**Product brief: palletizing robot arm, 300 kg**

**Who needs it and why**
- Plants that stack sacks, cartons and crates at the end of a packing line. People do this now, or machines that handle one layer at a time.
- We want a floor-mounted four-axis robot arm that picks from a conveyor and builds pallets around itself.

**Performance**
- Payload 300 kg, gripper included, over the whole reach
- Reach at least 2.8 m from the robot's vertical axis to the middle of the tool mount
- At 2.0 m out, tool mount usable from 0.3 to 1.9 m above the floor
- Swings at least ±150°; at any of these angles, turns the load ±180°
- 85°/s on the three main axes, 195°/s for turning the load
- Repeatability ±1 mm
- The load stays level at all times, also when power fails

**Fits into**
- Clear height 3.0 m; base within 1.5 × 1.2 m, on concrete with M20 anchors
- At most 2.5 t, moved by crane or by fork truck (tines 150 × 60 mm, up to 1,200 mm between centres)
- Grippers to ISO 9409-1-160-6-M10, with air at 6 bar and electrical signals
- 400 V three-phase, 8 kW; the controller has its own cabinet and plugs in

**Duty and surroundings**
- Two shifts a day, indoors, in cardboard and product dust; IP54
- Routine greasing without dismantling
- Works behind a fence; ISO 10218-1 applies

**Volume and maker**
- 150 a year
- Built by a foundry and heavy machine shop. Only its gantry mill takes the large pieces, and it cannot bore through a fork from one side. The shop cannot grind gear teeth.

**Design reasoning**

**What 300 kg at arm's length asks for**

The load only has to move, stay level and turn about the vertical. I choose an 1,100 mm lower arm and a 1,450 mm forearm. The shoulder stands 350 mm ahead of the waist axis and 1,030 mm above the floor, and the tool sits 255 mm beyond the wrist pivot. With the elbow limited to 165°, shoulder to wrist is √(1,100² + 1,450² − 2 × 1,100 × 1,450 × cos 165°) = 2,529 mm, so the reach is 350 + 2,529 + 255 = 3,134 mm.

The payload alone loads the forearm's drive with 300 × 9.81 × 1.45 = 4,270 N m. Payload, wrist and forearm, which I estimate at 560 kg together, load a level lower arm with 560 × 9.81 × 1.1 = 6,040 N m. The remaining links bring this to about 8,090 N m.

**Where the forearm's motor goes**

A drive at the elbow is the simple answer. But a 7 kW servo with its reducer weighs about 135 kg, and up there it would add 135 × 9.81 × 1.1 = 1,460 N m to the shoulder. I put both drives on the shoulder axis, one on each cheek of the turntable. One turns the lower arm. The other turns a 560 mm crank, whose link pulls an equal lever on the forearm's tail.

The crank pin lies at 177°, not straight behind. When the elbow is fully open, those 3° raise the link's effective lever from 560 × sin 15° = 145 mm to 560 × sin 18° = 173 mm. The drive's peak of 17,500 N m then puts 101 kN into the link. The link is bowed 197 mm rearward, because a straight bar 170 mm wide would hit the stop pads on the lower arm's back. The bow costs bending: 101 kN over 5,740 mm² plus 101 kN × 197 mm over 218,000 mm³ gives 109 MPa. Ductile iron yields at 250 MPa.

**Keeping the load level**

A tilting motor at the wrist would need power and control to keep the load flat. Two more parallelograms do it by geometry: a rear rod from turntable to elbow plate, and a front rod from elbow plate to wrist. The wrist never rotates in the vertical plane, so the tool's 255 mm offset loads the rods and not the forearm's drive.

The levers stand at 150° and 31.5° so that neither rod reaches dead centre. The worst place is the lower arm fully back, at −45°, where the rear rod's lever shrinks to 310 × sin 15° = 80 mm. I estimate 38 kN there in an emergency stop, still to be tested.

**Balancing and drives**

Each shoulder servo gives 33.4 N m × 203.5 × 0.88 = 6,000 N m, which is less than 8,090. Taking 3,490 N m off it with iron on a 0.6 m tail of the lower arm would need 3,490 / (9.81 × 0.6) = 590 kg. A nitrogen cylinder pulling 14 kN does it instead. With the arm level its lever is 249 mm, so it takes 3,490 N m and leaves 4,600. Near upright it points almost at the shoulder axis and hardly acts.

The crank carries a cast counterweight of roughly 90 kg at 0.83 m, worth about 730 N m. Its drive then holds about 5,160 N m. The weight comes down on the turntable's deck, which limits the forearm to 8° above level.

The arm must stay up even if the cylinder loses its gas. A 44 N m brake would hold 44 × 203.5 = 8,950 N m. That margin is only about a tenth, too little for a brake that wears. With the usual 1.3 times the load, the lower arm's servo needs a brake of 1.3 × 8,090 / 203.5 = 52 N m. I take 55 N m, which holds 55 × 203.5 = 11,190 N m, and put the same servo on the waist and the crank. Its length of 293 mm allows 25 mm for the larger brake, which the motor's maker has to confirm.

**A waist with a hole through it**

Cables must climb the waist axis, so the reducer is hollow and its motor sits beside the axis. I hang the motor inside the pedestal, where its own cables never twist. A 26/117 gear pair and the 37.34:1 reducer make 168:1, or 33.4 × 168 × 0.85 = 4,770 N m. The peak is 12,250 N m. At full reach, payload, wrist and forearm come to about 4,450 kg m², so reaching 85°/s takes at least half a second.

The gear pair runs as hobbed and hardened. Its 0.2 mm of backlash at a 146 mm radius is divided by 37.34 and leaves 0.11 mm at the tool. That is why I put the unground gears ahead of the reducer.

At the flange, a 2 kW servo through 81:1 gives about 660 N m.

**Iron and its bores**

At 150 a year a pattern pays, and hollow links with bosses would be long weldments. Turntable, arms, crank, rods, wrist and waist ring are sand-cast ductile iron; pedestal and counterweight are grey iron. Walls are 14 mm in the pedestal, 11 in the lower arm, and 10 in the forearm, rising to 16 round the elbow. Cores need openings, and some of these also serve as cable ways. I estimate up to 180 MPa in the turntable in an emergency stop, to be confirmed by strain gauges.

Every fork is bored from both sides, the second bore zeroed on the first. So each ear has its own bearing seat, and the forearm's two long bosses have a short shaft seat at either end. Plain bushes would be cheaper to fit but would wear into play. I use pairs of tapered roller bearings, set with shims, on 42CrMo4 shafts of 70, 60, 50 and 35 mm. Each pivot is greased through a nipple in its cap.

**Running out of travel**

Polyurethane pads cushion the lower arm, the elbow and the wrist. Squeezed by 18 mm, one takes about 700 J. At full speed the lower arm's single pad gets ½ × 560 × (1.1 × 1.48)² = 740 J from payload, wrist and forearm. The wrist's single pad gets ½ × 300 × (1.45 × 1.48)² = 690 J from the payload alone. With the links and rotors added, both stops fall short and need larger or more pads. At the waist, a 50 mm steel dog under the deck meets a buffered block at ±171°. The drive's peak, 12,250 / 0.378 = 32 kN at 73 mm, bends the dog with about 190 MPa. A crash at full speed and reach carries ½ × 4,450 × 1.48² = 4.9 kJ. The dog then bends and is replaced, which I prefer to a cracked turntable. How far it bends, and whether it still catches the block, has to be worked out.

**Cables, building and service**

Eight strands pass the waist in an 84 mm bore and hang in a loose 1.2 m loop, so 170° of swing twists them about 140° per metre. Power, encoder, signal and air lines continue inside the arms to the wrist. Two cells on a board in the pedestal keep the encoders counting when the cabinet is off.

The pedestal gets its earth screw, its harness clip and then its floor plate first, while it lies on its side. Then assembly runs upward: pedestal, waist drive as one unit, turntable, near reducer and lower arm, crank on its hub, far reducer, forearm, link and elbow plate. Cylinder, wrist, rods and counterweight follow. The elbow plate's rear pin goes in on the bench, because the forearm blocks it later. An 8 mm gauge pin zeroes the three main axes, and a forked gauge the flange.

**Check against the brief**

- Payload: to be tested. On estimated masses the drives hold it: shoulder 4,600 and crank 5,160 N m, each against 6,000. The castings, and the screwed stub that carries the elbow plate, still need a load test.
- Reach: met, 3.13 m against 2.8.
- Height at 2.0 m out: met, from below 0.3 m up to 2.12 m.
- Swing and load turning: met. ±170°, and the flange's ±360° covers 150 + 180.
- Speeds: to be tested with full payload. At 3,000 rpm the motors allow 88°/s at the shoulder, 107 at the waist and 222 at the flange. But raising the forearm at 85°/s with the load at full reach asks 5,160 × 1.48 / 0.88 = 8.7 kW of a 7 kW motor, which it can give only briefly.
- Repeatability: to be tested.
- Level load: met by geometry, with brakes for power failure. The remaining tilt is to be measured.
- Clear height: met. The forearm's tail rises to 2.71 m of 3.0.
- Base: met, 968 × 1,340 mm over the foot and the fork pockets, within 1,200 × 1,500.
- Mass: met by estimate, 2,070 kg of 2,500.
- Handling: met in size. Pockets are 176 × 76 mm inside for tines of 150 × 60, and 1,140 mm apart of 1,200, with lifting arches on top. Their strength under 2,070 kg is still to be worked out.
- Anchors: eight M20 holes. The pull on them in an emergency stop isn't shown yet and must be calculated.
- Tool mount, air and signals: met, with six M10 threads on a 160 mm circle, and a 6 bar hose and a signal cable to the wrist.
- Controller: met, it plugs into two sockets on the connector panel.
- 8 kW: missed at the peaks, as raising the forearm alone can ask 8.7 kW; the average is to be tested. The motors add up to 23 kW, so the controller limits the cycle's demand and caps its draw from the mains at 8 kW, while a capacitor bank on its drives covers the peaks. The bank, which like the whole cabinet isn't in the model, is still to be sized from the cycle; until then the need stays missed.
- IP54: missed for the machine as a whole. Motors, reducers, pivots and sockets are sealed for it, but the links have open cable ways. The pedestal, with the battery board inside, would be open to the floor, so a gasketed plate closes it underneath. The waist motor's heat in there must be tested. The links hold only sheathed cables and a hose, so I ask the buyer whether they may stay open. If not, they need covers that let the cables move, which are still to be worked out and which the model doesn't have.
- Greasing without dismantling: met for the drives and the roller-bearing pivots. A nipple on the waist ring would lie inside the pedestal behind a screwed panel, so a grease line leads there from a nipple on the connector panel. The roller-bearing pivots and the shoulder and wrist drives are greased from outside. The cylinder's bushes and eye have no nipples in the model; its maker must confirm that they need none.
- Two shifts: the life of bearings and reducers is to be calculated from the cycle's loads, then tested.
- ISO 10218-1: to be assessed together with the controller, once the two short stops are mended. The open linkage needs the fence.

Two castings need watching. The forearm's lower tail ear is only just fed, so I want the first one checked by ultrasound. Shrinkage inside the counterweight must keep clear of its four tapped holes for the bracket, which is still to be checked by sawing one up. If either casting fails, its feeders must change.

design.py (build123d, millimetres) builds the pieces and their assembly, and ends with product, the parts list, where each made piece names the folder of its shop programs. Its other words: bodies: what moves as one, the first standing still; joins: how the copies of a body hold; joints: a tree, each at 0 in the pose drawn; loops: pins that close a linkage; couples: gears, screws, belts and cables; cables: drawn only; order: each copy with the way it comes from, and how far; show: about six seconds of the product at work; stands: false if it is held, hung or bolted down; mounted: what a wall, door or bench holds; carries: the load of its use; yearly: how many are made in a year; spec: the ratings, loads, sizes and flows of such a product; drives: what moves each axis; tools: tool points with their payload; unit: two parts of one bought reducer or screw; tolerances: datums, sizes and fits that matter, by piece. Part 1 of 4:

FILE: design.py
"""Four-axis palletizing robot, 300 kg, on a box pedestal, with counterweight and balance cylinder."""

import math
from functools import cache
from typing import NamedTuple

from build123d import *


X, Y, Z = Vector(1, 0, 0), Vector(0, 1, 0), Vector(0, 0, 1)
NEAR, FAR = -1, 1
SIDES = (NEAR, FAR)


def polar(radius, angle):
    return radius * math.cos(math.radians(angle)), radius * math.sin(math.radians(angle))


class Hub(NamedTuple):
    """A circle that an outline wraps. The other rows of an outline are corners: (u, v, radius)."""
    u: float
    v: float
    r: float


class Pivot(NamedTuple):
    """One size of passive pivot: tapered roller bearing with the room for its cage, locknut, spacer, lip seal with the lip that it stops on, cap and its screws, shim."""
    bore: float
    outside: float
    width: float
    cup: float
    cage: float
    nut_d: float
    nut_width: float
    nut_face: float
    pitch: float
    sleeve_d: float
    seal_d: float
    seal_width: float
    lip_d: float
    cap_d: float
    cap_flange: float
    cap_dome: float
    cap_height: float
    cap_spigot: float
    screw: float
    screw_length: float
    screws: int
    circle: float
    shim: tuple


class Motor(NamedTuple):
    """A flange servo motor with brake and encoder."""
    flange: float
    flange_thick: float
    body: float
    body_length: float
    cap: float
    length: float
    pilot: float
    circle: float
    screw: float
    shaft: float
    shaft_length: float
    key: float
    key_top: float


# ---- Axes and links
SHOULDER_X, SHOULDER_Z = 350, 1030
ARM_LENGTH, FOREARM_LENGTH = 1100, 1450
ARM_LEAN, FOREARM_DROP = 1, 8.5
CRANK_PIN = polar(560, 177)  # the forearm's tail is the same lever
FRONT_LEVER = polar(550, 31.5)
REAR_LEVER = polar(310, 150)
PAYLOAD = 300
FLANGE_X, FLANGE_Z = 255, -210  # tool face from the wrist pivot
WAIST_RANGE, ARM_RANGE, FOREARM_RANGE, FLANGE_RANGE = (-170, 170), (-45, 90), (-8, 120), (-360, 360)
ELBOW_RANGE = (30, 165)  # between lower arm and forearm
OVERRUN, FOREARM_OVERRUN = 1, 5  # degrees from the end of a range to its buffer; from the forearm's steepest to the pad on the wrist

# ---- Shop allowances
DRAFT, STOCK, LEAD_IN, THROUGH = 1.3, 3, 1, 0.8
SLIP, SPIGOT_PLAY, WIDE_PLAY, PRESS = 0.02, 0.04, 0.12, 0.03  # taken off shafts, spigots and wide spigots; interference of dowels and bearing rings
EDGE_BREAK = 0.5  # round panels and straps, and at the mouths of holes that stay open
CLAMP_HOLE = 8  # the gantry holds a casting by screws through these
PITCH = {3: 0.5, 4: 0.7, 5: 0.8, 6: 1, 8: 1.25, 10: 1.5, 12: 1.75, 16: 2, 20: 2.5}
TAP_DRILL = {3: 2.5, 4: 3.3, 5: 4.2, 6: 5, 8: 6.8, 10: 8.5, 12: 10.2, 16: 14, 20: 17.5}
CLEARANCE = {3: 3.4, 4: 4.5, 5: 5.5, 6: 6.6, 8: 9, 10: 11, 12: 13.5, 16: 17.5, 20: 22}
HEAD = {3: (5.5, 2.5), 4: (7, 3), 5: (8.5, 4), 6: (10, 5), 8: (13, 6), 10: (16, 8), 12: (18, 10), 16: (24, 14)}  # ISO 4762: head, key

SCREWS = {"Pocket bolt": (16, 45), "Ring screw": (16, 50), "Waist case screw": (12, 80), "Wheel screw": (8, 35), "Pinion screw, thread lock": (8, 25), "Servo screw": (12, 35),
          "Stop block screw": (16, 90), "Pointer screw": (8, 90), "Turntable screw": (16, 70), "Tube screw": (6, 20), "Dog screw": (12, 35), "Hub screw": (16, 110),
          "Output bolt": (16, 180), "Case screw": (12, 70), "Adapter screw": (8, 30), "Balancer pin screw": (8, 25), "Cap screw M8": (8, 25), "Cap screw M6": (6, 20),
          "Cap screw M5": (5, 16), "Motor plate screw": (6, 20), "Wrist case screw": (10, 45), "Flange screw": (10, 35), "Wrist servo screw": (8, 30), "Bracket screw": (16, 50),
          "Gear bolt, thread lock": (8, 100), "Wrist gear bolt, thread lock": (8, 80), "Pad screw": (8, 20), "Clip screw": (6, 12), "Harness screw": (8, 20),
          "Board screw": (3, 6), "Socket screw": (4, 10), "Earth screw": (6, 20), "Frame earth screw": (6, 12)}  # ISO 4762, class 12.9, with thread lock where the name says so

# ---- Pivots: bearings 32014, 32012, 32010, 32007, on their catalogue's abutment sizes, with GUK locknuts
ELBOW_PIVOT = Pivot(70, 110, 25, 19, 5, 92, 14, 85, 2, 78, 100, 10, 92, 176, 10, 122, 21, 6, 8, 25, 8, 150, (70, 90))
WRIST_PIVOT = Pivot(60, 95, 23, 17.5, 4, 80, 13, 73, 2, 67, 85, 8, 78, 152, 9, 106, 20, 5, 8, 25, 6, 130, (60, 75))
LINK_PIVOT = Pivot(50, 80, 20, 15.5, 4, 68, 13, 61, 1.5, 56, 72, 8, 65, 116, 7, 82, 18, 4, 6, 20, 6, 99, (50, 62))
ROD_PIVOT = Pivot(35, 62, 18, 14, 4, 50, 11, 44, 1.5, 41, 55, 7, 48, 92, 6, 62, 21, 3, 5, 16, 4, 77, (54, 62))
ELBOW_BOSS, ELBOW_EAR = 125, 190  # from the middle plane to the inner link's face and to the ear's outer face
WRIST_BOSS, WRIST_EAR = 102, 152
LINK_BOSS, LINK_EAR = 28, 72
SHAFT_HEAD, CAP_ROOF, SHIM = 8, 6, 0.5  # the shims are picked at assembly, 0.1 to 1 thick, to set the preload; every nut is tightened home
LUG, LUG_GAP, EYE = 50, 5, 52  # widths at a rod's end
PIN_HEAD_D = 84
PLATE_Y = 213  # near face of the elbow plate's hub and lugs
FRONT_ROD_Y, REAR_ROD_Y = PLATE_Y - LUG_GAP - EYE / 2, PLATE_Y + LUG + LUG_GAP + EYE / 2
WRIST_LUG_Y = FRONT_ROD_Y - EYE / 2 - LUG_GAP - LUG
PLATE_BEARINGS_Y, PLATE_SHOULDER, TRUNNION_FLANGE = 225, 8, 12

# ---- Stops, zero pins and cable clips
PAD, PAD_PLATE, PAD_SCREWS = (70, 50, 40), 8, (-20, 20)  # polyurethane block on a steel plate: squeezed by 18 mm it takes about 700 J
BUFFER = (40, 15)
ZERO_PIN = 8  # each axis is zeroed with a gauge pin in two reamed holes
CLIP, BIG_CLIP, CLIP_BAND = (24, 23, 6), (84, 57, 8), (20, 2.5)  # DIN 3016: bore, from the bore's middle to the screw, screw; band with its rubber

# ---- Motors: 176 frame with pilot 114.3 on a 200 circle; 130 frame with pilot 110 on a 145 circle
BIG_MOTOR = Motor(176, 18, 158, 204, 108, 293, 114.3, 200, 12, 35, 79, 10, 20.5)
WRIST_MOTOR = Motor(130, 13, 126, 143, 92, 190, 110, 145, 8, 22, 55, 8, 14)
MOTOR_PILOT = 3
CORD, CORD_GROOVE = 3, (4.2, 2.3)  # O-rings: cord; width and depth of a face groove

# ---- Pedestal
FOOT, SOLE_TOP, PEDESTAL_TOP, RING_SEAT = 15, 38, 535, 545
PEDESTAL_FRONT, PEDESTAL_REAR, PEDESTAL_SIDE, REAR_SLOPE = 358, -433, 376, 11  # at the floor
PEDESTAL_WALL, PEDESTAL_ROOF, PEDESTAL_BEVEL, PEDESTAL_NOSE = 14, 30, 32, 85
SOLE_X, SOLE_LENGTH, SOLE_EAR, SOLE_WAIST, SOLE_NOTCH = -48, 472, 455, 402, 250
ANCHORS = [(SOLE_X + i * x, j * y) for x, y in ((305, 425), (438, 280)) for i in SIDES for j in SIDES]  # for M20
FOOT_D = 50
SIDE_PAD, SIDE_PAD_HEIGHT = [(-394, 25, 4), (176, 25, 4), (166, 432, 55), (-316, 432, 12)], 10
SIDE_PANEL = [(-360, 130, 12), (158, 130, 12), (153, 418, 42), (-304, 418, 12)]
SIDE_SCREWS = [(-338, 145), (-100, 145), (142, 145), (132, 396), (-80, 403), (-288, 403)]
FRONT_PANEL, FRONT_PANEL_Z = (360, 270), 270
REAR_PANEL, REAR_PANEL_Z, REAR_FRAME, REAR_SKIRT = (580, 200), 282, 22, 130
PANEL, GASKET, PANEL_RIM = 4, 2, 30
FLOOR_PANEL, FLOOR_PANEL_X = (800, 784), -40  # in the gap under the sole, between the feet
OPENING_CORNER = 40  # of the openings behind the panels
POCKET, POCKET_WALL, POCKET_CORNER, POCKET_LENGTH, POCKET_X, POCKET_Y = (200, 100), 12, 20, 120, 422, 570
CORNER_PAD, CORNER_TOP = [(-90, 306, 8), (62, 306, 8), (62, 458, 16), (-90, 458, 8)], 48  # the sole is thicker under each pocket; u outward from the pocket's middle
CORNER_POST = [(0, 110), (60, 110), (210, 40)]  # fills each corner of the box, as (height, leg)
STRAP, STRAP_BOLTS = 15, [(-28, 420), (28, 420), (28, 345)]
STRAP_TOE = [(-60, 398, 8), (-12, 350, 20), (-12, 312, 6), (60, 312, 8)]  # reaches in along the box's wall
GUSSET = [(0, 0, 2), (152, 0, 2), (152, 12, 4), (46, 70, 20), (0, 70, 2)]  # inward from the pocket
ARCH_OUTER, ARCH_INNER, ARCH_SUNK, ARCH_THICK, ARCH_Y = 58, 38, 12, 12, 70

# ---- Waist
RING_D, RING_TOP, RING_SPIGOT, RING_CIRCLE, RING_SCREWS = 680, 572, (580, 8), 630, 12
DISH_D, DISH_ROOM, DISH_FLOOR, WAIST_MOTOR_Z = 504, 434, 482, 448
WAIST_CASE_D, WAIST_CASE_TOP, WAIST_CASE_SPIGOT, WAIST_CASE_CIRCLE, WAIST_CASE_SCREWS = 530, 632, (440, 27), 490, 24
WAIST_OUTPUT_D, WAIST_OUTPUT_Z, WAIST_PILOT, WAIST_CIRCLE, WAIST_SCREWS = 410, 655, 250, 320, 16
GREASE_CIRCLE, GREASE_WAY = 200, 16  # grease rises from the dish through the reducer to the outlet in the deck
WAIST_BORE, SLEEVE_D, SLEEVE_PILOT, WHEEL_CIRCLE, WHEEL_SCREWS = 112, 176, 124, 150, 8
MODULE, PINION_TEETH, WHEEL_TEETH, BACKLASH = 2.5, 26, 117, 0.1  # the flanks run as hobbed and hardened, only the bores are ground
GEAR_CENTRES = MODULE * (PINION_TEETH + WHEEL_TEETH) / 2
WHEEL_TOP, WHEEL_WIDTH, PINION_WIDTH, PINION_HUB_D, PINION_ROOM = 526, 25, 29, 52, 90
TUBE_D, TUBE_BORE, TUBE_FLANGE, TUBE_CIRCLE, TUBE_SEAL = 100, 84, (140, 8), 124, (100, 120, 12)
DOG_RADIUS, DOG_D, DOG_LENGTH, DOG_SOCKET, DOG_BOSS = 378, 50, 95, 58, 110  # bears the drive's peak; in a crash at full speed it bends, takes up the energy, and is replaced
STOP_HALF = round(DOG_RADIUS * math.sin(math.radians(180 - WAIST_RANGE[1] - OVERRUN)) - DOG_D / 2 - BUFFER[1])
STOP_BLOCK = [(272, -98, 8), (330, -104, 10), (346, -STOP_HALF, 6), (398, -STOP_HALF, 4), (398, STOP_HALF, 4), (346, STOP_HALF, 6), (330, 104, 10), (272, 98, 8)]
STOP_THICK, STOP_SCREWS, STOP_DOWELS = 40, (-15, -3, 3, 15), (-9, 9)  # angles on the ring's bolt circle
SHEAR_DOWEL = (20, 60)
POINTER, POINTER_RADIUS, POINTER_ANGLE, SMALL_DOWEL = (50, 28, 76), 300, 210, (8, 20)

# ---- Turntable
DECK_BOTTOM, DECK_TOP, DECK_WALL, WELL_D, WELL_FLOOR = 665, 735, 20, 364, 700
CHEEK_IN, CHEEK_OUT, CHEEK_PLATE, BARREL_R = 205, 327, 36, 200
DECK = [(350, -CHEEK_OUT + 2, 4), (350, CHEEK_OUT - 2, 4), (-470, CHEEK_OUT - 2, 50), (-470, -CHEEK_OUT + 2, 350)]
BARREL = Hub(SHOULDER_X, SHOULDER_Z, BARREL_R)
CHEEKS = {NEAR: [(-44, 663, 6), (363, 663, 10), (434, 768, 60), (532, 846, 30), (552, 905, 6), BARREL],
          FAR: [(-44, 663, 6), (363, 663, 10), (484, 842, 10), BARREL]}
CHEEK_WINDOWS = [[(50, 720, 12), (142, 720, 12), (168, 826, 14), (118, 858, 14)],
                 [(218, 720, 12), (298, 720, 12), (338, 788, 12), (240, 802, 12)]]
FRONT_WEB = [(330, DECK_BOTTOM, 3), (364, DECK_BOTTOM, 8), (451, 793, 6), (425, 797, 6), (386, DECK_TOP, 20), (330, DECK_TOP, 3)]  # the arm clears its top with the stop pad squeezed
STOP_RADII, STOP_LUG_ANGLES, STOP_LUG_Y = (206, 262), (73, 95), 278
BALANCER_AT, BALANCER_Y, BALANCER_LEVER = (-490, 1100), 178, 255
POST_WIDTH, POST_GAP = 34, 92  # from the balancer's axis to each post
POSTS = {NEAR: [(-462, 725, 4), (-274, 725, 4), (-335, 960, 150), Hub(*BALANCER_AT, 56)],
         FAR: [(-445, 725, 4), (-250, 725, 4), (-285, 960, 150), Hub(*BALANCER_AT, 56), (-388, 935, 50), (-388, 840, 100)]}
POST_RECESS = [(-436, 742, 10), (-302, 742, 10), (-356, 946, 60), (-440, 1020, 14), (-496, 1020, 14)]
TRUNNION_PIN, TRUNNION_PIN_FLANGE, TRUNNION_PIN_CIRCLE, TRUNNION_DEPTH = 40, (92, 10), 68, 26
DECK_BUFFERS = [(-268, -195), (-268, -243)]
DOG_RIB = [(-394, -176, 3), (-362, -214, 3), (-362, 315, 3), (-394, 315, 3)]  # braces the dog's boss, and feeds it from the far post's riser
ZERO_BOSS = (27, 24)  # under the deck, at its root and its end
SPOKES = {22: 36, 55: 36, 95: 44, 128: 32, 160: 32, 180: 32, -128: 20, -95: 44, -55: 36, -22: 36}  # angle and width; under the deck they tie cheeks and posts to the hub, and feed it
SPOKE_HUB_D, SPOKE_REACH, SPOKE_FILLET = 410, 410, 16
HUB_TIE = [(0, 170, 3), (120, 170, 3), (140, 215, 3), (0, 215, 3)]  # joins each cheek's lower flange to the hub
CORE_WAY_AT, CORE_WAY_D = (68, 242), 60  # opens the pocket above that flange, for its core
EYEBOLT_ANGLE, EYEBOLT_Y = 127, 302

# ---- Shoulder drives, from the middle plane outward
OUTPUT_Y, CASE_SEAT_Y, CASE_FLANGE, COVER, ADAPTER = 190, 330, 30, 15, 20
CASE_D, CASE_SPIGOT, CASE_CIRCLE, CASE_SCREWS = 395, 335, 368, 20
OUTPUT_D, OUTPUT_PILOT, OUTPUT_CIRCLE, OUTPUT_SCREWS, OUTPUT_GRIP = 300, 180, 220, 15, 146
ADAPTER_D, ADAPTER_SPIGOT, ADAPTER_CIRCLE, ADAPTER_SCREWS = 300, 230, 270, 12
LEG_BEARING, LEG_BEARING_Y = (260, 320, 28), 152  # 61852
CRANK_FACE, CRANK_PILOT, CRANK_CIRCLE, CRANK_PLACES, HUB_WEB = 75, 100, 152, 18, 85  # sixteen screws, and two dowels that bear the drive's peak by themselves
PILOT_LENGTH, DOWEL, DOWEL_SUNK, DOWEL_HOLE = 6, (12, 30), 20, 12.5  # the pilot centres, the dowel only clocks, and friction carries the torque

# ---- Lower arm: u forward, v along it
ARM_HALF, ARM_WALL, ARM_BEVEL, ARM_SLOT = 187, 11, 18, 135
ARM_OUTLINE = [Hub(0, 0, 195), (256, 470, 2200), Hub(0, ARM_LENGTH, 108), (0, 520, 1800), (-26, 222, 30)]
ARM_ROOM = [(116, 84, 24), (206, 84, 24), (255, 470, 2000), (138, 968, 24), (-14, 968, 24), (-67, 912, 24), (-1, 520, 1500), (-20, 274, 24)]
FOOT_SLOT = [(-330, -240, 30), (270, -240, 30), (270, 80, 10), (114, 80, 30), (-26, 276, 30), (-330, 276, 30)]
FORK_SLOT = [(-150, 834, 10), (-18, 972, 30), (190, 972, 10), (190, 1250, 20), (-150, 1250, 20)]
ARM_WINDOW, ARM_WINDOW_HALF = [(100, 878, 8), (230, 878, 8), (230, 936, 8), (100, 936, 8)], 76
ARM_SCOOP, ARM_SCOOP_HALF = [(174, 836, 4), (230, 836, 4), (230, 946, 4), (128, 946, 4)], 126
ARM_CABLE_WAYS = [([(10, 180, 12), (66, 94, 12), (132, 137, 12), (76, 223, 12)], 126), ([(10, 925, 12), (116, 925, 12), (116, 1000, 12), (10, 1000, 12)], 70)]
ARM_CLIP_AT, ARM_CLIP_ANGLE, ARM_CLIP_BOSS, LEG_COLLAR = (22, 126), 62, 18, 352
FOLD_LEVER, OPEN_LEVER, PAD_Y, BAND, ARM_RIB = 320, 215, 32, (84, 80, 62), (14, 72)  # stops between the arms, on the lower arm's back
BAND_FLOOR = 24  # iron under the pads' screws; the seat is hollow behind it
ELBOW_ZERO = (16, 103)  # from the elbow, with the arms at a right angle
EYE_WIDTH, EYE_BORE, EYE_D, EYE_LUG_R = 28, 50, 88, 42  # the balancer's eye

# ---- Crank, bracket and counterweight: u along the forearm
CRANK_HALF, CRANK_WALL, FORK_HALF = 68, 24, 32
CRANK_OUTLINE = [Hub(0, 0, 103), Hub(*CRANK_PIN, 62), (-548, -184, 30), (-370, -184, 80)]
CRANK_FORK = [(-660, -48, 10), (-470, -48, 30), (-370, 20, 30), (-370, 130, 10), (-660, 130, 10)]
BRACKET_X, BRACKET_Y, BRACKET_Z, BRACKET_WALL, BRACKET_RIB = (-615, -380), -252, (-182, -62), 22, 14
BRACKET_ROWS, BRACKET_CRANK_SCREWS, BRACKET_WEIGHT_SCREWS = (-146, -98), (-431, -490), (-222, -170)
WEIGHT_Y, WEIGHT_PARTING = (-370, -100), -196
WEIGHT_OUTLINE = [(-1128, -112, 8), (-668, -182, 20), (-628, -184, 6), (-626, -30, 8), (-668, 6, 8), (-961, -5, 10), (-1124, -84, 10)]
WEIGHT_POCKETS = [[(-800, -122, 14), (-668, -142, 14), (-668, -38, 14), (-800, -42, 14)],
                  [(-1010, -92, 8), (-838, -117, 14), (-838, -43, 14), (-952, -46, 20), (-1010, -72, 8)]]  # keep the wall castable

# ---- Drive link and levelling rods: v along the upright ones, u along the front rod
LINK_HALF, LINK_WEB = 25, 10
LINK_OUTLINE = [Hub(0, 0, 60), (-112, 305, 200), (-112, ARM_LENGTH - 305, 200), Hub(0, ARM_LENGTH, 60), (-282, ARM_LENGTH - 305, 240), (-282, 305, 240)]
LINK_RECESSES = [((-86, 133), (-155, 238), 74), ((-197, 378), (-197, ARM_LENGTH - 378), 92), ((-155, ARM_LENGTH - 238), (-86, ARM_LENGTH - 133), 74)]
ROD_HALF, ROD_WEB, ROD_EYE_R = 21, 7, 48
REAR_ROD_OUTLINE = [Hub(0, 0, ROD_EYE_R), (-88, 240, 160), (-28, 850, 300), Hub(0, ARM_LENGTH, ROD_EYE_R), (-112, 890, 300), (-181, 230, 240)]  # bowed round the barrel and round the elbow plate's hub
REAR_ROD_RECESSES = [((-66, 116), (-129, 226), 52), ((-132, 256), (-125, 326), 52), ((-117, 406), (-96, 616), 52), ((-85, 720), (-68, 880), 52)]
FRONT_ROD_DEPTH = 30
FRONT_ROD_OUTLINE = [Hub(0, 0, ROD_EYE_R), (85, -FRONT_ROD_DEPTH, 80), (FOREARM_LENGTH - 85, -FRONT_ROD_DEPTH, 80),
                     Hub(FOREARM_LENGTH, 0, ROD_EYE_R), (FOREARM_LENGTH - 85, FRONT_ROD_DEPTH, 80), (85, FRONT_ROD_DEPTH, 80)]
FRONT_ROD_RECESSES = [((a, 0), (b, 0), 32) for a, b in ((140, 365), (455, FOREARM_LENGTH - 455), (FOREARM_LENGTH - 365, FOREARM_LENGTH - 140))]

# ---- Forearm and elbow plate
FOREARM_HALF, FOREARM_WALL, FOREARM_BEVEL = 100, 10, 12
TAIL_HALF, TAIL_TAPER = 69, (-430, -170)
ELBOW_WALL, ELBOW_WALL_TAPER = 16, (240, 380)  # the side walls are thicker from the tail's root to beyond the covers
FOREARM_OUTLINE = [Hub(*CRANK_PIN, 62), (-150, 78, 70), Hub(0, 0, 100), (160, 104, 130), (1340, -36, 80), Hub(FOREARM_LENGTH, 0, 74), (75, 293, 1200)]
TAIL_FORK = [(-670, -80, 10), (-410, -80, 10), (-410, 190, 10), (-670, 190, 10)]
TAIL_PAD, WRIST_STOP_LEVER, WRIST_STOP_Y = (100, 12), 410, 63
HATCH_AT, HATCH, HATCH_ANGLE = (160, 160), 114, 27
HATCH_OPENING = 78  # round, behind the square cover
FOREARM_CABLE_WAYS = [[(96, 20, 8), (190, 20, 8), (190, 118, 8), (96, 118, 8)], [(1360, 56, 8), (1540, 56, 8), (1540, 150, 8), (1360, 150, 8)]]
MOTOR_WINDOW, MOTOR_WINDOW_HALF = [(1140, 90, 8), (1275, 70, 8), (1275, 170, 8), (1140, 170, 8)], 70  # the wrist's motor dips in here at the stop
FOREARM_CLIP_ANGLE, FIN = 50, (44, 12)
PLATE_OUTLINE = [Hub(0, 0, 80), Hub(*FRONT_LEVER, ROD_EYE_R), (-30, 172, 300), Hub(*REAR_LEVER, ROD_EYE_R)]
PLATE_RECESSES = [[(112, 16, 10), (428, 232, 8), (400, 292, 8), (20, 164, 10), (20, 104, 10)],
                  [(-98, 30, 40), (12, 146, 25), (-250, 146, 25)]]  # wide rims and round corners in the rear lever, which its overhung rod twists

# ---- Wrist, from its pivot
WRIST_FORK, WRIST_WALL = 108, 42
DRUM_D, DRUM_Z, DRUM_LIP = 256, (-141, -64), (164, -86)
WRIST_SIDES = {NEAR: [Hub(0, 0, 79), (145, -120, 20), (196, -120, 6), (196, -52, 6)],
               FAR: [Hub(0, 0, 79), (145, -120, 20), (358, -120, 10), Hub(*FRONT_LEVER, 52), (208, 116, 200)]}
WRIST_RECESS = [(104, -56, 10), (352, -56, 10), (444, 216, 10), (408, 252, 10), (216, 96, 200), (104, 76, 10)]
WRIST_WINDOW = [(236, -20, 14), (312, -20, 14), (350, 104, 22), (310, 122, 22), (236, 50, 14)]
WRIST_CASE_D, WRIST_CASE_FLANGE, WRIST_CASE_SPIGOT, WRIST_CASE_CIRCLE, WRIST_CASE_SCREWS = 248, 27, (204, 33), 230, 12
WRIST_OUTPUT_D, WRIST_PILOT, WRIST_CIRCLE, WRIST_SCREWS = 176, 80, 124, 12
WRIST_MOTOR_Z, MOTOR_PLATE_FLANGE, MOTOR_PLATE_CIRCLE = -50, (200, 12), 183
TOOL_D, TOOL_THICK, TOOL_CIRCLE, TOOL_RECESS, TOOL_PIN = 200, 27, 160, (100, 8), 10  # ISO 9409-1-160-6-M10

# ---- Balance cylinder, sockets and battery board
BALANCER_D, BALANCER_BORE, BALANCER_ROD, BALANCER_ENDS, BALANCER_BOSS = 166, 90, 36, (-135, 440), 88
SOCKET, SOCKET_CUTOUT, SOCKET_SCREWS, SOCKET_SPOTS = (113, 43, 28), (86, 34), (103, 32), [(-150, 0), (30, 0)]  # Han 16B bulkhead housing
AIR_INLET, GREASE_INLET, EARTH_STUD, LOCK_WASHER = (140, 0), (210, -30), (-236, 0), (6.4, 11, 0.7)
FRAME_EARTH, GROMMET, STRAND_CIRCLE, LINER = (-230, 270), 20, 54, (92, 78, 3)
HARNESS_CLIP = (30, 140)  # along and up the far wall
STRANDS = [(16, -110), (8, -155), (16, 100), (8, 150), (11, -65), (8, -35), (8, -5), (10, 25)]  # in the waist: diameter and angle
FAN = [(-55, 155), (125, 100), (0, 85), (135, 75), (20, 190), (90, 190), (185, 245), (190, 210)]  # between the sockets and the clip: across and up
WRIST_BUNDLE = [(-6.2, 0), (0, -7.6), (0, 7.6), (6.6, 0)]  # where the last four lie in their clips
BOARD, BOARD_THICK, BOARD_HOLES, STANDOFF = (110, 70), 1.6, [(i * 50, j * 30) for i in SIDES for j in SIDES], 10
BOARD_PLUG, CELL_X, CELL_Y = (36, 0), 6, 13

# ---- Where the links lie
SHOULDER = Pos(SHOULDER_X, 0, SHOULDER_Z)
LEAN, DROP = Rot(0, ARM_LEAN, 0), Rot(0, FOREARM_DROP, 0)
ARM, CRANK = SHOULDER * LEAN, SHOULDER * DROP
ELBOW = Pos((ARM * Pos(0, 0, ARM_LENGTH)).position)
FOREARM = ELBOW * DROP
WRIST = Pos((FOREARM * Pos(FOREARM_LENGTH, 0, 0)).position)
LINK = Pos((CRANK * Pos(CRANK_PIN[0], 0, CRANK_PIN[1])).position) * LEAN
REAR_ROD = SHOULDER * Pos(REAR_LEVER[0], REAR_ROD_Y, REAR_LEVER[1]) * LEAN
FRONT_ROD = ELBOW * Pos(FRONT_LEVER[0], FRONT_ROD_Y, FRONT_LEVER[1]) * DROP
BALANCER_PIVOT = Vector(BALANCER_AT[0], BALANCER_Y, BALANCER_AT[1])
BALANCER_EYE = (ARM * Pos(-BALANCER_LEVER, BALANCER_Y, 0)).position
BALANCER_SPAN = BALANCER_EYE - BALANCER_PIVOT
BALANCER = Pos(BALANCER_PIVOT) * Rot(0, -math.degrees(math.atan2(BALANCER_SPAN.Z, BALANCER_SPAN.X)), 0)


# ======== Sketches and features that the pieces share
SLOPE = math.tan(math.radians(DRAFT))
HERE, OVER = Location(), Rot(180, 0, 0)


def upright(u, v, level):
    return Vector(u, level, v)


def flat(u, v, level):
    return Vector(u, v, level)


def up(height):
    return Pos(0, 0, height)


def wrap(row):
    return row.r if isinstance(row, Hub) else 0


def normal(a, b):
    """The outward direction of an outline's straight from row a to row b, in radians."""
    du, dv = b[0] - a[0], b[1] - a[1]
    return math.atan2(dv, du) - math.acos((wrap(a) - wrap(b)) / math.hypot(du, dv))


def flank(a, b, along):
    """A place on that straight, so far from a; its z points outward."""
    return Pos(a[0], 0, a[1]) * Rot(0, 90 - math.degrees(normal(a, b)), 0) * Pos(-along, 0, wrap(a))


def outline(rows, level=0.0, inset=0.0, lay=upright):
    """A sketch of straight lines and arcs, anticlockwise through corners and round hubs, drawn in by inset."""
    lines = []
    for a, b in zip(rows, [*rows[1:], rows[0]]):
        outward = normal(a, b)
        lines.append((outward, a[0] * math.cos(outward) + a[1] * math.sin(outward) + wrap(a) - inset))
    arcs = []
    for row, (a, reach_a), (b, reach_b) in zip(rows, [lines[-1], *lines], lines):
        if isinstance(row, Hub):
            turn, r, u, v = (b - a) % math.tau, row.r - inset, row.u, row.v
        else:
            turn = (b - a + math.pi) % math.tau - math.pi
            r = max(row[2] - inset, 2) if turn > 0 else -max(row[2] + inset, 2)
            u = ((reach_a - r) * math.sin(b) - (reach_b - r) * math.sin(a)) / math.sin(turn)
            v = ((reach_b - r) * math.cos(a) - (reach_a - r) * math.cos(b)) / math.sin(turn)
        arcs.append([lay(u + r * math.cos(a + k * turn), v + r * math.sin(a + k * turn), level) for k in (0, 0.5, 1)])
    edges = []
    for arc, after in zip(arcs, [*arcs[1:], arcs[0]]):
        edges += [Edge.make_three_point_arc(*arc), Edge.make_line(arc[2], after[0])]
    return Face(Wire(edges))


def oblong(width, height, radius, u=0.0, v=0.0, angle=0.0):
    """The rows of a rectangle with round corners."""
    cos, sin = polar(1, angle)
    return [(u + (i * width * cos - j * height * sin) / 2, v + (i * width * sin + j * height * cos) / 2, radius) for i, j in ((-1, -1), (1, -1), (1, 1), (-1, 1))]


def slot(start, end, width):
    return [Hub(*start, width / 2), Hub(*end, width / 2)]


def slab(rows, low, high, bevel=0.0, parting=0.0, inset=0.0, lay=upright):
    """The sections of a cast body from low to high: widest at the parting, drafted away from it, its free edges bevelled."""
    widest = min(max(parting, low), high)
    levels = {widest: 0}
    for end, way in ((low, 1), (high, -1)):
        if end != widest:
            levels[end + way * bevel] = 0
            levels[end] = bevel
    return [outline(rows, level, inset + abs(level - widest) * SLOPE + edge, lay) for level, edge in sorted(levels.items())]


def recess(rows, mouth, floor, bevel=3.0, inset=0.0, lay=upright):
    """The sections of a cast pocket that narrows from its mouth to its floor."""
    way = math.copysign(1, mouth - floor)
    return [outline(rows, level, inset + (mouth - level) * way * 2 * SLOPE + edge, lay) for level, edge in ((mouth + way, 0), (floor + way * bevel, 0), (floor, bevel))]


def facing(at, way):
    """A place whose z points along way."""
    return Plane(at, X if abs(Vector(way).X) < 0.9 else Y, way).location


def circle_of(place, diameter, count, start=0.0):
    return [place * Pos(*polar(diameter / 2, start + k * 360 / count)) for k in range(count)]


def half_section(points):
    """A sketch beside the z axis through (diameter, z) points."""
    return Face(Wire.make_polygon([(d / 2, 0, z) for d, z in points]))


def spun(points, place=Location()):
    return place * Solid.revolve(half_section(points), 360, Axis.Z)


class Seat(NamedTuple):
    """A machined face of a casting, round or (width, height), with its bores as (diameter, depth) or a spigot as (diameter, height); blind: the last bore's floor is cut too.
    rim: the diameter of the boss under it, whose edge is chamfered."""
    at: tuple
    way: Vector
    face: float | tuple
    bores: tuple = ()
    spigot: tuple = ()
    lead: float = LEAD_IN
    blind: bool = False
    rim: float = 0

    @property
    def place(self):
        return facing(self.at, self.way)


def boss(seat, length, diameter=0):
    """The drafted boss under a seat, with its machining stock; as wide as the seat's rim, unless a diameter is given."""
    diameter = diameter or seat.rim
    return spun([(0, STOCK), (diameter, STOCK), (diameter + 2 * SLOPE * (length + STOCK), -length), (0, -length)], seat.place)


def machine(seats):
    """Cuts the seats into the part that is being built."""
    for seat in seats:
        high = 4 * STOCK + sum(seat.spigot[1:])
        if isinstance(seat.face, tuple):
            add(seat.place * Solid.make_box(*seat.face, high, Plane((-seat.face[0] / 2, -seat.face[1] / 2, 0))), mode=Mode.SUBTRACT)
            continue
        if seat.spigot:
            d, level = seat.spigot
            add(spun([(seat.face, high), (seat.face, 0), (d, 0), (d, level - LEAD_IN), (d - 4 * LEAD_IN, level + LEAD_IN), (d - 4 * LEAD_IN, high)], seat.place), mode=Mode.SUBTRACT)
            continue
        points, level = [(0, high), (seat.face, high), (seat.face, 0)], 0
        if seat.rim:
            points += [(seat.rim + 1, 0), (seat.rim + 1, -LEAD_IN - 0.5), (seat.rim - 2 * LEAD_IN, 0)]
        for k, (d, depth) in enumerate(seat.bores):
            points += [(d, level), (d, -depth)] if k else [(d + 2 * seat.lead, level), (d, level - seat.lead), (d, -depth)]
            level = -depth
        add(spun([*points, (0, level)], seat.place), mode=Mode.SUBTRACT)


class Drilling(NamedTuple):
    """A hole that goes in against its place's z. size: of the thread, if it has a length of thread, or of the reamer; sink: the diameter of its countersink."""
    place: Location
    d: float
    depth: float
    size: float = 0
    thread: float = 0
    point: float = 0.3
    sink: float = 0


def drilled(places, d, depth):
    return [Drilling(at, d, depth) for at in places]


def cleared(places, screw, depth):
    return drilled(places, CLEARANCE[screw], depth)


def tapped(places, screw, length):
    return [Drilling(at, TAP_DRILL[screw], length + math.ceil(3 * PITCH[screw]), screw, length) for at in places]


def reamed(places, d, depth):
    return [Drilling(at, round(d) - (0.3 if d < 13 else 0.5), depth + 0.5, d) for at in places]


def countersunk(holes):
    return [hole._replace(sink=(hole.size or hole.d) + 2 * EDGE_BREAK) for hole in holes]


def from_behind(holes, wall):
    """The same holes from the other face of their wall."""
    return [hole._replace(place=hole.place * up(-wall) * OVER) for hole in holes]


def drill(holes):
    """Drills the holes into the part that is being built; threads are plain at their major diameter."""
    tools = []
    for hole in holes:
        wide = hole.thread or hole.depth - 0.5
        upper = [(hole.size, 1), (hole.size, -wide), (hole.d, -wide)] if hole.size else [(hole.d, 1)]
        if hole.sink:
            upper[:1] = [(hole.sink, 1), (hole.sink, 0), (upper[0][0], -EDGE_BREAK)]
        tools.append(spun([(0, 1), *upper, (hole.d, -hole.depth), (0, -hole.depth - hole.point * hole.d)], hole.place))
    add(tools, mode=Mode.SUBTRACT)


def clamp_holes(spots, level, depth, lay=upright, sides=(FAR,)):
    """From the face at a level, or from both walls of a hollow piece."""
    return countersunk(drilled([facing(lay(u, v, side * level), lay(0, 0, side)) for side in sides for u, v in spots], CLAMP_HOLE, depth))


def opposite(face):
    """The seat of a stop pad that just touches this face, and the other way round."""
    return face * up(PAD[2]) * OVER


def pad_screws(pads):
    return [pad * Pos(x, 0) for pad in pads for x in PAD_SCREWS]


def pad_holes(pads):
    return tapped(pad_screws(pads), 8, 14)


def clip_middle(clip):
    """Where the cables pass a clip that is screwed to its origin; z runs along them."""
    bore, reach, screw = clip
    return facing((0, -reach, bore / 2 + CLIP_BAND[1]), X)


class Turned(NamedTuple):
    """A turned piece from z = start: outside and inside as steps of (diameter, up to z), a third number for a larger chamfer at a step's far end."""
    start: float
    outside: list
    inside: list = []
    edge: float = 1.0

    @property
    def end(self):
        return self.outside[-1][1]

    def contour(self, inner=False):
        """(diameter, z) from start to end, with every outside corner chamfered."""
        steps, way = (self.inside, -1) if inner else (self.outside, 1)
        points, z = [], self.start
        for k, (d, to, *large) in enumerate(steps):
            before = steps[k - 1][0] if k else None
            after = steps[k + 1][0] if k + 1 < len(steps) else None
            for level, other, along, size in ((z, before, 1, self.edge), (to, after, -1, large[0] if large else self.edge)):
                proud = d > 0 and (other is None or (d - other) * way > 2.5 * size)
                points += [(d - 2 * way * size, level), (d, level + along * size)][::along] if proud else [(d, level)]
            z = to
        return points

    def section(self):
        inside = self.contour(True) if self.inside else [(0, self.start), (0, self.end)]
        points = self.contour() + inside[::-1]
        if self.inside and 0 in (self.inside[0][0], self.inside[-1][0]):
            points = [p for k, p in enumerate(points) if p != points[k - 1]]
        return half_section(points)


# ======== Pedestal
def pedestal_wall(side):
    """A side wall's outer face: u along x, v up it, and the level across the robot."""
    return Pos(0, side * PEDESTAL_SIDE, 0) * Rot(side * DRAFT, 0, 0)


def pedestal_box(inset, top, bottom):
    """The box, with drafted side walls and a bevel round each."""
    rear = math.tan(math.radians(REAR_SLOPE))
    rows = [(PEDESTAL_REAR - 120 * rear, -120, 50), (PEDESTAL_FRONT + 120 * SLOPE, -120, 50), (PEDESTAL_FRONT - top * SLOPE, top, PEDESTAL_NOSE), (PEDESTAL_REAR + top * rear, top, 50)]
    with BuildPart() as box:
        extrude(outline(rows, 0, inset), PEDESTAL_SIDE + 20, both=True)
        for side in SIDES:
            split(bisect_by=Plane(pedestal_wall(side) * facing((0, -side * inset, 0), Y * -side)))
        chamfer([edge for wall in box.faces().sort_by(Axis.Y)[::len(box.faces()) - 1] for edge in wall.edges()], PEDESTAL_BEVEL - inset * 0.6)
        split(bisect_by=Plane.XY.offset(bottom))
    return box.part


SOLE = [(SOLE_X + i * x, -i * j * y, r) for i in (1, -1) for j, x, y, r in
        ((1, SOLE_NOTCH - 30, SOLE_WAIST, 30), (1, SOLE_NOTCH + 10, SOLE_EAR, 30), (1, SOLE_LENGTH, SOLE_EAR, 24), (-1, SOLE_LENGTH, SOLE_EAR, 24), (-1, SOLE_NOTCH + 10, SOLE_EAR, 30), (-1, SOLE_NOTCH - 30, SOLE_WAIST, 30))]
SIDE_FACES = {side: pedestal_wall(side) * Pos(0, side * SIDE_PAD_HEIGHT, 0) * Rot(90, 0, 0) for side in SIDES}  # z points to the near side on both
FRONT_FACE = Pos(PEDESTAL_FRONT, 0, 0) * Rot(0, -DRAFT, 0) * facing((0, 0, FRONT_PANEL_Z), X)
REAR_FACE = Pos(PEDESTAL_REAR, 0, 0) * Rot(0, REAR_SLOPE, 0) * facing((-REAR_FRAME, 0, REAR_PANEL_Z), -X)
FRONT_SCREWS = [(i * (FRONT_PANEL[0] - PANEL_RIM) / 2, j * (FRONT_PANEL[1] - PANEL_RIM) / 2) for i in SIDES for j in SIDES]
REAR_SCREWS = [(i * (REAR_PANEL[0] - PANEL_RIM) / 2, j * (REAR_PANEL[1] - PANEL_RIM) / 2) for i in (-1, 0, 1) for j in SIDES]
FLOOR_FACE = facing((FLOOR_PANEL_X, 0, FOOT), -Z)
FLOOR_SCREWS = [(i * (FLOOR_PANEL[0] / 2 - 8) / 3, j * (FLOOR_PANEL[1] / 2 - 8) / 3) for i in (-3, -1, 1, 3) for j in (-3, -1, 1, 3) if 3 in (abs(i), abs(j))]
FLOOR_HOLES = [FLOOR_FACE * Pos(u, v) for u, v in FLOOR_SCREWS]
PANEL_HOLES = [*(SIDE_FACES[side] * Pos(u, v) * Rot(90 + 90 * side, 0, 0) for side in SIDES for u, v in SIDE_SCREWS),
               *(FRONT_FACE * Pos(u, v) for u, v in FRONT_SCREWS), *(REAR_FACE * Pos(u, v) for u, v in REAR_SCREWS)]
POCKETS = [(Pos(SOLE_X + i * POCKET_X, 0, CORNER_TOP) * Rot(0, 0, 90 - 90 * side), i * side) for side in SIDES for i in SIDES]  # with its hand
POCKET_HOLES = [at * Pos(hand * u, v) for at, hand in POCKETS for u, v in STRAP_BOLTS]
BOX_CORNERS = [(x, side * (PEDESTAL_SIDE - PEDESTAL_WALL)) for x in (PEDESTAL_REAR + PEDESTAL_WALL, PEDESTAL_FRONT - PEDESTAL_WALL) for side in SIDES]


def on_ring(angles, level=RING_SEAT):
    return [Pos(*polar(RING_CIRCLE / 2, angle), level) for angle in angles]


RING_ANGLES = [(k + 0.5) * 360 / RING_SCREWS for k in range(1, RING_SCREWS - 1)]  # the stop block's screws close the circle
RING_HOLES = on_ring([*RING_ANGLES, *STOP_SCREWS])
HARNESS_CLIP_AT = pedestal_wall(FAR) * facing((HARNESS_CLIP[0], -PEDESTAL_WALL, HARNESS_CLIP[1]), -Y)
PEDESTAL_SEATS = [Seat((0, 0, RING_SEAT), Z, RING_D, ((RING_SPIGOT[0], RING_SEAT - PEDESTAL_TOP + PEDESTAL_ROOF + 2),), rim=RING_D - 12),
                  *(Seat((x, y, 0), -Z, FOOT_D + 6, rim=FOOT_D) for x, y in ANCHORS)]
PEDESTAL_CLAMPS = [(SOLE_X + i * (SOLE_LENGTH - 24), j * 130) for i in SIDES for j in SIDES]
EARTH_POINT = facing((*FRAME_EARTH, PEDESTAL_TOP - PEDESTAL_ROOF), -Z)  # under the roof, bare metal
PEDESTAL_HOLES = [*tapped([EARTH_POINT], 6, 14), *tapped(RING_HOLES, 16, 26), *tapped(POCKET_HOLES, 16, CORNER_TOP - FOOT + 4), *tapped(PANEL_HOLES + FLOOR_HOLES, 6, 16),
                  *tapped([HARNESS_CLIP_AT * up(-PEDESTAL_WALL - SIDE_PAD_HEIGHT) * OVER], BIG_CLIP[2], PEDESTAL_WALL + SIDE_PAD_HEIGHT + 3),
                  *countersunk(cleared([Pos(x, y, SOLE_TOP) for x, y in ANCHORS], 20, SOLE_TOP + STOCK + 2))]
PEDESTAL_CLAMP_HOLES = clamp_holes(PEDESTAL_CLAMPS, SOLE_TOP, SOLE_TOP, flat)


def panel_pads(wall=0):
    """The sections of the raised seats for the side panels and the connector panel; with a wall, of the hollows behind them."""
    pads = [[pedestal_wall(side) * outline(SIDE_PAD, side * (level - wall), edge + 0.5 * wall) for level, edge in ((-2, -2), (SIDE_PAD_HEIGHT, SIDE_PAD_HEIGHT - 2))] for side in SIDES]
    skirt = oblong(REAR_PANEL[0], REAR_PANEL[1] + REAR_SKIRT, 16, 0, REAR_SKIRT / 2)  # runs down into the wall, so that the pattern draws
    return [*pads, [REAR_FACE * outline(rows, level - wall, edge + 0.8 * wall, flat) for rows, level, edge in ((skirt, -REAR_FRAME - 1, -8), (oblong(*REAR_PANEL, 16), 0, -2))]]


@cache
def pedestal_body():
    with BuildPart() as body:
        add(pedestal_box(0, PEDESTAL_TOP, FOOT + 5))
        loft(slab(SOLE, FOOT, SOLE_TOP, 2, FOOT, lay=flat), ruled=True)
        for at, hand in POCKETS:
            loft([at * section for section in slab([(hand * u, v, r) for u, v, r in CORNER_PAD][::hand], FOOT - CORNER_TOP, 0, 2, FOOT - CORNER_TOP, lay=flat)], ruled=True)
        add(boss(PEDESTAL_SEATS[0], 50))
        add([boss(seat, FOOT + 1) for seat in PEDESTAL_SEATS[1:]])
        for sections in panel_pads():
            loft(sections, ruled=True)
    return body.part


@cache
def pedestal_core():
    with BuildPart() as core:
        add(pedestal_box(PEDESTAL_WALL, PEDESTAL_TOP - PEDESTAL_ROOF + PEDESTAL_WALL, FOOT - 1))
        for sections in panel_pads(PEDESTAL_WALL):  # the wall stays even
            loft(sections, ruled=True)
        add(spun([(0, 0), (20, 0), (24, -SIDE_PAD_HEIGHT - 1), (0, -SIDE_PAD_HEIGHT - 1)], HARNESS_CLIP_AT), mode=Mode.SUBTRACT)
        for x, y in BOX_CORNERS:
            loft([outline(oblong(1.4 * leg, 1.4 * leg, 6, x, y, 45), z, 0, flat) for z, leg in CORNER_POST], ruled=True, mode=Mode.SUBTRACT)
        corner = OPENING_CORNER + PANEL_RIM
        for side in SIDES:
            extrude(SIDE_FACES[side] * outline([(u, v, corner) for u, v, r in SIDE_PANEL], -side * 5, PANEL_RIM, flat), 55, (0, -side, 0))
        extrude(FRONT_FACE * outline(oblong(*FRONT_PANEL, corner), 5, PANEL_RIM, flat), 45, -X)
        extrude(REAR_FACE * outline(oblong(*REAR_PANEL, corner), 5, PANEL_RIM, flat), 65, X)
    return core.part


def make_pedestal():
    with BuildPart() as pedestal:
        add(pedestal_body())
        add(pedestal_core(), mode=Mode.SUBTRACT)
        machine(PEDESTAL_SEATS)
        drill(PEDESTAL_HOLES + PEDESTAL_CLAMP_HOLES)
    return pedestal.part


# ======== Waist ring: carries the reducer above and the motor below, and closes the gear chamber
WAIST_MOTOR_AT = (0, -GEAR_CENTRES, WAIST_MOTOR_Z)
WAIST_MOTOR = facing(WAIST_MOTOR_AT, -Z)
POINTER_AT = Rot(0, 0, POINTER_ANGLE) * Pos(POINTER_RADIUS, 0, RING_TOP)
POINTER_SCREWS = (-14, 14)


def motor_holes(place, motor):
    return circle_of(place, motor.circle, 4, 45)


def motor_bore(motor):
    """Centres a motor's pilot over its whole length; an O-ring lies on the floor, under the pilot's end."""
    return motor.pilot, MOTOR_PILOT + CORD_GROOVE[1]


SEAL_FACE = DISH_FLOOR + 2
WAIST_CASE_HOLES = circle_of(Pos(0, 0, RING_TOP), WAIST_CASE_CIRCLE, WAIST_CASE_SCREWS, 7.5)
RING_SEATS = [Seat((0, 0, RING_TOP), Z, RING_D + 6, ((WAIST_CASE_SPIGOT[0], WAIST_CASE_SPIGOT[1] + 3),)),
              Seat((0, 0, RING_SEAT), -Z, RING_D + 6, (), (RING_SPIGOT[0] - 2 * WIDE_PLAY, RING_SPIGOT[1])),
              Seat(WAIST_MOTOR_AT, -Z, 236, (motor_bore(BIG_MOTOR), (76, DISH_FLOOR - WAIST_MOTOR_Z + 12)), lead=0.5),
              Seat((0, 0, SEAL_FACE), Z, 150, ((TUBE_SEAL[1], TUBE_SEAL[2] + 2), (TUBE_D + 6, SEAL_FACE - WAIST_MOTOR_Z)))]  # grease presses the seal onto its shoulder
RING_CLAMPS = [(0, 140), (-140, 0), (140, 0)]  # the grease inlet and two drains take the clamping screws; fitting and plugs go in with thread sealant
GREASE_PORTS = [facing((x, y, WAIST_MOTOR_Z + 4), -Z) for x, y in RING_CLAMPS]


@cache
def waist_ring_body():
    with BuildPart() as body:
        shoulder = RING_SEAT - RING_SPIGOT[1]
        revolve(half_section([(0, WAIST_MOTOR_Z + 4), (DISH_D - 16, WAIST_MOTOR_Z + 4), (DISH_D - 4, WAIST_MOTOR_Z + 10), (DISH_D, shoulder - 6), (DISH_D + 12, shoulder),
                              (RING_SPIGOT[0] + 6, shoulder), (RING_SPIGOT[0] + 7, RING_SEAT - STOCK),
                              (RING_D - 1, RING_SEAT - STOCK), (RING_D, RING_TOP - 8), (RING_D - 10, RING_TOP + STOCK), (0, RING_TOP + STOCK)]), Axis.Z)
        loft(slab(oblong(BIG_MOTOR.flange + 4, BIG_MOTOR.flange + 2, 34, 0, -GEAR_CENTRES), WAIST_MOTOR_Z - STOCK, RING_SEAT, 1, RING_SEAT, lay=flat), ruled=True)
    return body.part


@cache
def waist_ring_core():
    with BuildPart() as core:
        revolve(half_section([(0, DISH_FLOOR), (DISH_ROOM - 20, DISH_FLOOR), (DISH_ROOM - 4, DISH_FLOOR + 8), (DISH_ROOM, RING_TOP + STOCK), (0, RING_TOP + STOCK)]), Axis.Z)
        add(spun([(0, DISH_FLOOR + 4), (PINION_ROOM - 12, DISH_FLOOR + 4), (PINION_ROOM, DISH_FLOOR + 10), (PINION_ROOM, WHEEL_TOP + 8), (PINION_ROOM - 14, WHEEL_TOP + 12), (0, WHEEL_TOP + 12)], Pos(0, -GEAR_CENTRES)))
        add(boss(RING_SEATS[3], 6, 142), mode=Mode.SUBTRACT)
    return core.part


RING_CLAMP_HOLES = [Drilling(at, TAP_DRILL[10], DISH_FLOOR - WAIST_MOTOR_Z, 10, 14) for at in GREASE_PORTS]
WAIST_RING_HOLES = [*cleared([up(RING_TOP - RING_SEAT) * at for at in RING_HOLES], 16, 30), *tapped(WAIST_CASE_HOLES, 12, 24), *tapped(motor_holes(WAIST_MOTOR, BIG_MOTOR), 12, 20),
                    *reamed(on_ring(STOP_DOWELS, RING_TOP), SHEAR_DOWEL[0] - PRESS, RING_TOP - RING_SEAT + 2),
                    *tapped([POINTER_AT * Pos(x, 0) for x in POINTER_SCREWS], 8, 16), *reamed([POINTER_AT], SMALL_DOWEL[0] - PRESS, 11)]


def make_waist_ring():
    with BuildPart() as ring:
        add(waist_ring_body())
        add(waist_ring_core(), mode=Mode.SUBTRACT)
        machine(RING_SEATS)
        drill(WAIST_RING_HOLES + RING_CLAMP_HOLES)
    return ring.part


# ======== Turntable
ANCHOR_AT = (SHOULDER_X + REAR_LEVER[0], SHOULDER_Z + REAR_LEVER[1])
CHEEK_SEATS = [Seat((SHOULDER_X, side * CASE_SEAT_Y, SHOULDER_Z), Y * side, 2 * BARREL_R + 4, ((CASE_SPIGOT, 44),), rim=2 * BARREL_R - 2) for side in SIDES]
POST_SEATS = [Seat((BALANCER_AT[0], BALANCER_Y + side * (POST_GAP + POST_WIDTH + 3), BALANCER_AT[1]), Y * side, 104, ((TRUNNION_PIN, POST_WIDTH + 5),), rim=96) for side in SIDES]

def lug_seats(u, v, near_face, under_head=0):
    """Both faces of a lug for a rod's pin. under_head: a smaller face, which the pin's head covers."""
    face, rim = PIN_HEAD_D + 8, PIN_HEAD_D + 2
    return [Seat((u, near_face, v), -Y, under_head or face, rim=0 if under_head else rim), Seat((u, near_face + LUG, v), Y, face, ((ROD_PIVOT.bore, LUG + THROUGH),), rim=rim)]


ANCHOR_SEATS = lug_seats(*ANCHOR_AT, PLATE_Y, 58)  # a small seat under the head, so that the spindle passes the near cheek's ledge
DOG_SEAT = Seat((-DOG_RADIUS, 0, DECK_BOTTOM), -Z, DOG_BOSS + 8, ((DOG_D, DOG_SOCKET),), blind=True, rim=DOG_BOSS)
DECK_SEATS = [Seat((0, 0, WAIST_OUTPUT_Z), -Z, WAIST_OUTPUT_D - 4, ((WAIST_PILOT, PILOT_LENGTH + 2), (TUBE_D, WELL_FLOOR + STOCK - WAIST_OUTPUT_Z + 2))), DOG_SEAT]
WELL_SEAT = Seat((0, 0, WELL_FLOOR), Z, WELL_D - 14, ((TUBE_D + 2 * CORD_GROOVE[0], CORD_GROOVE[1]),), lead=0.5)  # for the screws' heads, the tube's flange and its O-ring
TURNTABLE_SEATS = CHEEK_SEATS + POST_SEATS + ANCHOR_SEATS + DECK_SEATS + [WELL_SEAT]
PAD_ON_LUG = STOP_LUG_Y - 3 - PAD[0] / 2
LUG_PADS = [Rot(0, -angle, 0) * Pos(sum(STOP_RADII) / 2, -ARM_SLOT, 0) * Rot(0, turn, 0) * Rot(DRAFT, 0, 0) * Pos(0, ARM_SLOT - PAD_ON_LUG) * Rot(0, 0, 90)
            for angle, turn in zip(STOP_LUG_ANGLES, (180, 0))]  # on the lower arm
STOP_FACES = [SHOULDER * Rot(0, lean, 0) * opposite(pad) for lean, pad in zip((ARM_RANGE[1] + OVERRUN, ARM_RANGE[0] - OVERRUN), LUG_PADS)]
EYEBOLT_FACE = SHOULDER * Rot(0, -EYEBOLT_ANGLE, 0) * facing((BARREL_R + 4, -EYEBOLT_Y, 0), X)
DOG_SCREW, DECK_ZERO, GREASE_OUTLET = Pos(-DOG_RADIUS, 0, DECK_TOP), POINTER_AT * up(DECK_TOP - RING_TOP), Pos(-GREASE_CIRCLE / 2, 0, WELL_FLOOR)


def shoulder_zero(radius):
    """On the line through the stop lug into the near barrel, with the lower arm upright."""
    return Rot(0, -sum(STOP_LUG_ANGLES) / 2, 0) * facing((radius, -PAD_ON_LUG, 0), X)


WAIST_HOLES = circle_of(Pos(0, 0, WELL_FLOOR), WAIST_CIRCLE, WAIST_SCREWS, 180 / WAIST_SCREWS)
WAIST_DOWEL = Pos(WAIST_CIRCLE / 2, 0, WAIST_OUTPUT_Z)
TUBE_HOLES = circle_of(Pos(0, 0, WELL_FLOOR), TUBE_CIRCLE, 4, 45)
CASE_HOLES = [at for seat in CHEEK_SEATS for at in circle_of(seat.place, CASE_CIRCLE, CASE_SCREWS, 9)]
POST_HOLES = [at for seat in POST_SEATS for at in circle_of(seat.place, TRUNNION_PIN_CIRCLE, 4, 45)]
TURNTABLE_CLAMPS = {"across": [(38, 755), (190, 760), (372, 790)], "upright": [(x, y) for x in (-330, -230) for y in (-110, 150)] + [(x, side * y) for x, y in ((250, 150), (295, 50)) for side in SIDES]}
TURNTABLE_HOLES = [*tapped(CASE_HOLES, 12, 28), *tapped(POST_HOLES, 8, 18), *cleared(WAIST_HOLES, 16, 48), *tapped(TUBE_HOLES, 6, 14), *drilled([WAIST_DOWEL * OVER], DOWEL_HOLE, 17),
                   *tapped([Pos(x, y, DECK_TOP) for x, y in DECK_BUFFERS], 8, 14), *tapped([EYEBOLT_FACE], 10, 20), *cleared([DOG_SCREW], 12, DECK_TOP - DECK_BOTTOM - DOG_SOCKET + 2),
                   Drilling(GREASE_OUTLET, TAP_DRILL[10], WELL_FLOOR - WAIST_OUTPUT_Z - PILOT_LENGTH, 10, 14), *countersunk(drilled([DECK_ZERO], ZERO_PIN + 2, 36)),
                   *countersunk(reamed([DECK_ZERO * up(DECK_BOTTOM - DECK_TOP) * OVER], ZERO_PIN, 36) + reamed([SHOULDER * shoulder_zero(BARREL_R + 1)], ZERO_PIN, 15))]
TURNTABLE_CLAMP_HOLES = [*clamp_holes(TURNTABLE_CLAMPS["upright"], DECK_TOP, DECK_WALL + 2, flat), *clamp_holes(TURNTABLE_CLAMPS["across"], CHEEK_OUT, CHEEK_PLATE + 4, sides=SIDES)]


def over_deck(window):
    """A cheek's window at the plate's inner face, where its sill has risen to the deck's top"""
    sill = [(low[0] + (high[0] - low[0]) * (DECK_TOP - low[1]) / (high[1] - low[1]), DECK_TOP, low[2]) for low, high in zip(window[:2], window[::-1])]
    return sill + window[2:]


@cache
def cheek(side):
    with BuildPart() as part:
        loft(slab(CHEEKS[side], *sorted((side * CHEEK_IN, side * CHEEK_OUT)), 3), ruled=True)
        loft(recess(CHEEKS[side], side * CHEEK_IN, side * (CHEEK_OUT - CHEEK_PLATE), 6, DECK_WALL), ruled=True, mode=Mode.SUBTRACT)
        if side == NEAR:  # room for the stop lug over the front ledge
            extrude(STOP_FACES[0] * outline(oblong(PAD[0] + 18, 120, 4), 0, 0, flat), 120, mode=Mode.SUBTRACT)
        seat = CHEEK_SEATS[side > 0]
        add(spun([(0, STOCK), (seat.rim, STOCK), (2 * BARREL_R + 3, CHEEK_IN - CASE_SEAT_Y), (0, CHEEK_IN - CASE_SEAT_Y)], seat.place))
    return part.part


@cache
def deck():
    with BuildPart() as part:
        loft([outline(DECK, z, edge, flat) for z, edge in ((DECK_BOTTOM, 3), (DECK_BOTTOM + 3, 0), (DECK_TOP - 3, 0), (DECK_TOP, 3))], ruled=True)
        loft(recess(DECK, DECK_BOTTOM, DECK_TOP - DECK_WALL, 6, DECK_WALL, flat), ruled=True, mode=Mode.SUBTRACT)
        add(boss(DECK_SEATS[0], DECK_TOP - WAIST_OUTPUT_Z - 5, WAIST_OUTPUT_D - 10))
        with BuildSketch(Plane.XY.offset(DECK_BOTTOM + 2)) as ribs:
            Circle(SPOKE_HUB_D / 2)
            for angle, width in SPOKES.items():
                Rectangle(SPOKE_REACH, width, angle, align=(Align.MIN, Align.CENTER))
            fillet(ribs.vertices().sort_by_distance((0, 0))[:2 * len(SPOKES)], SPOKE_FILLET)
            add(outline(DECK, 0, DECK_WALL / 2, flat), mode=Mode.INTERSECT)
            add(outline(DOG_RIB, lay=flat))
        extrude(amount=DECK_TOP - DECK_BOTTOM - 8)
        add(boss(DOG_SEAT, DECK_TOP - DECK_BOTTOM - 5))
        add(spun([(0, -5), (ZERO_BOSS[0], -5), (ZERO_BOSS[1], DECK_BOTTOM - DECK_TOP), (0, DECK_BOTTOM - DECK_TOP)], DECK_ZERO))
        add(spun([(0, WELL_FLOOR + STOCK), (WELL_D - 8, WELL_FLOOR + STOCK), (WELL_D, WELL_FLOOR + 7), (WELL_D + 4, DECK_TOP + 1), (0, DECK_TOP + 1)]), mode=Mode.SUBTRACT)
    return part.part
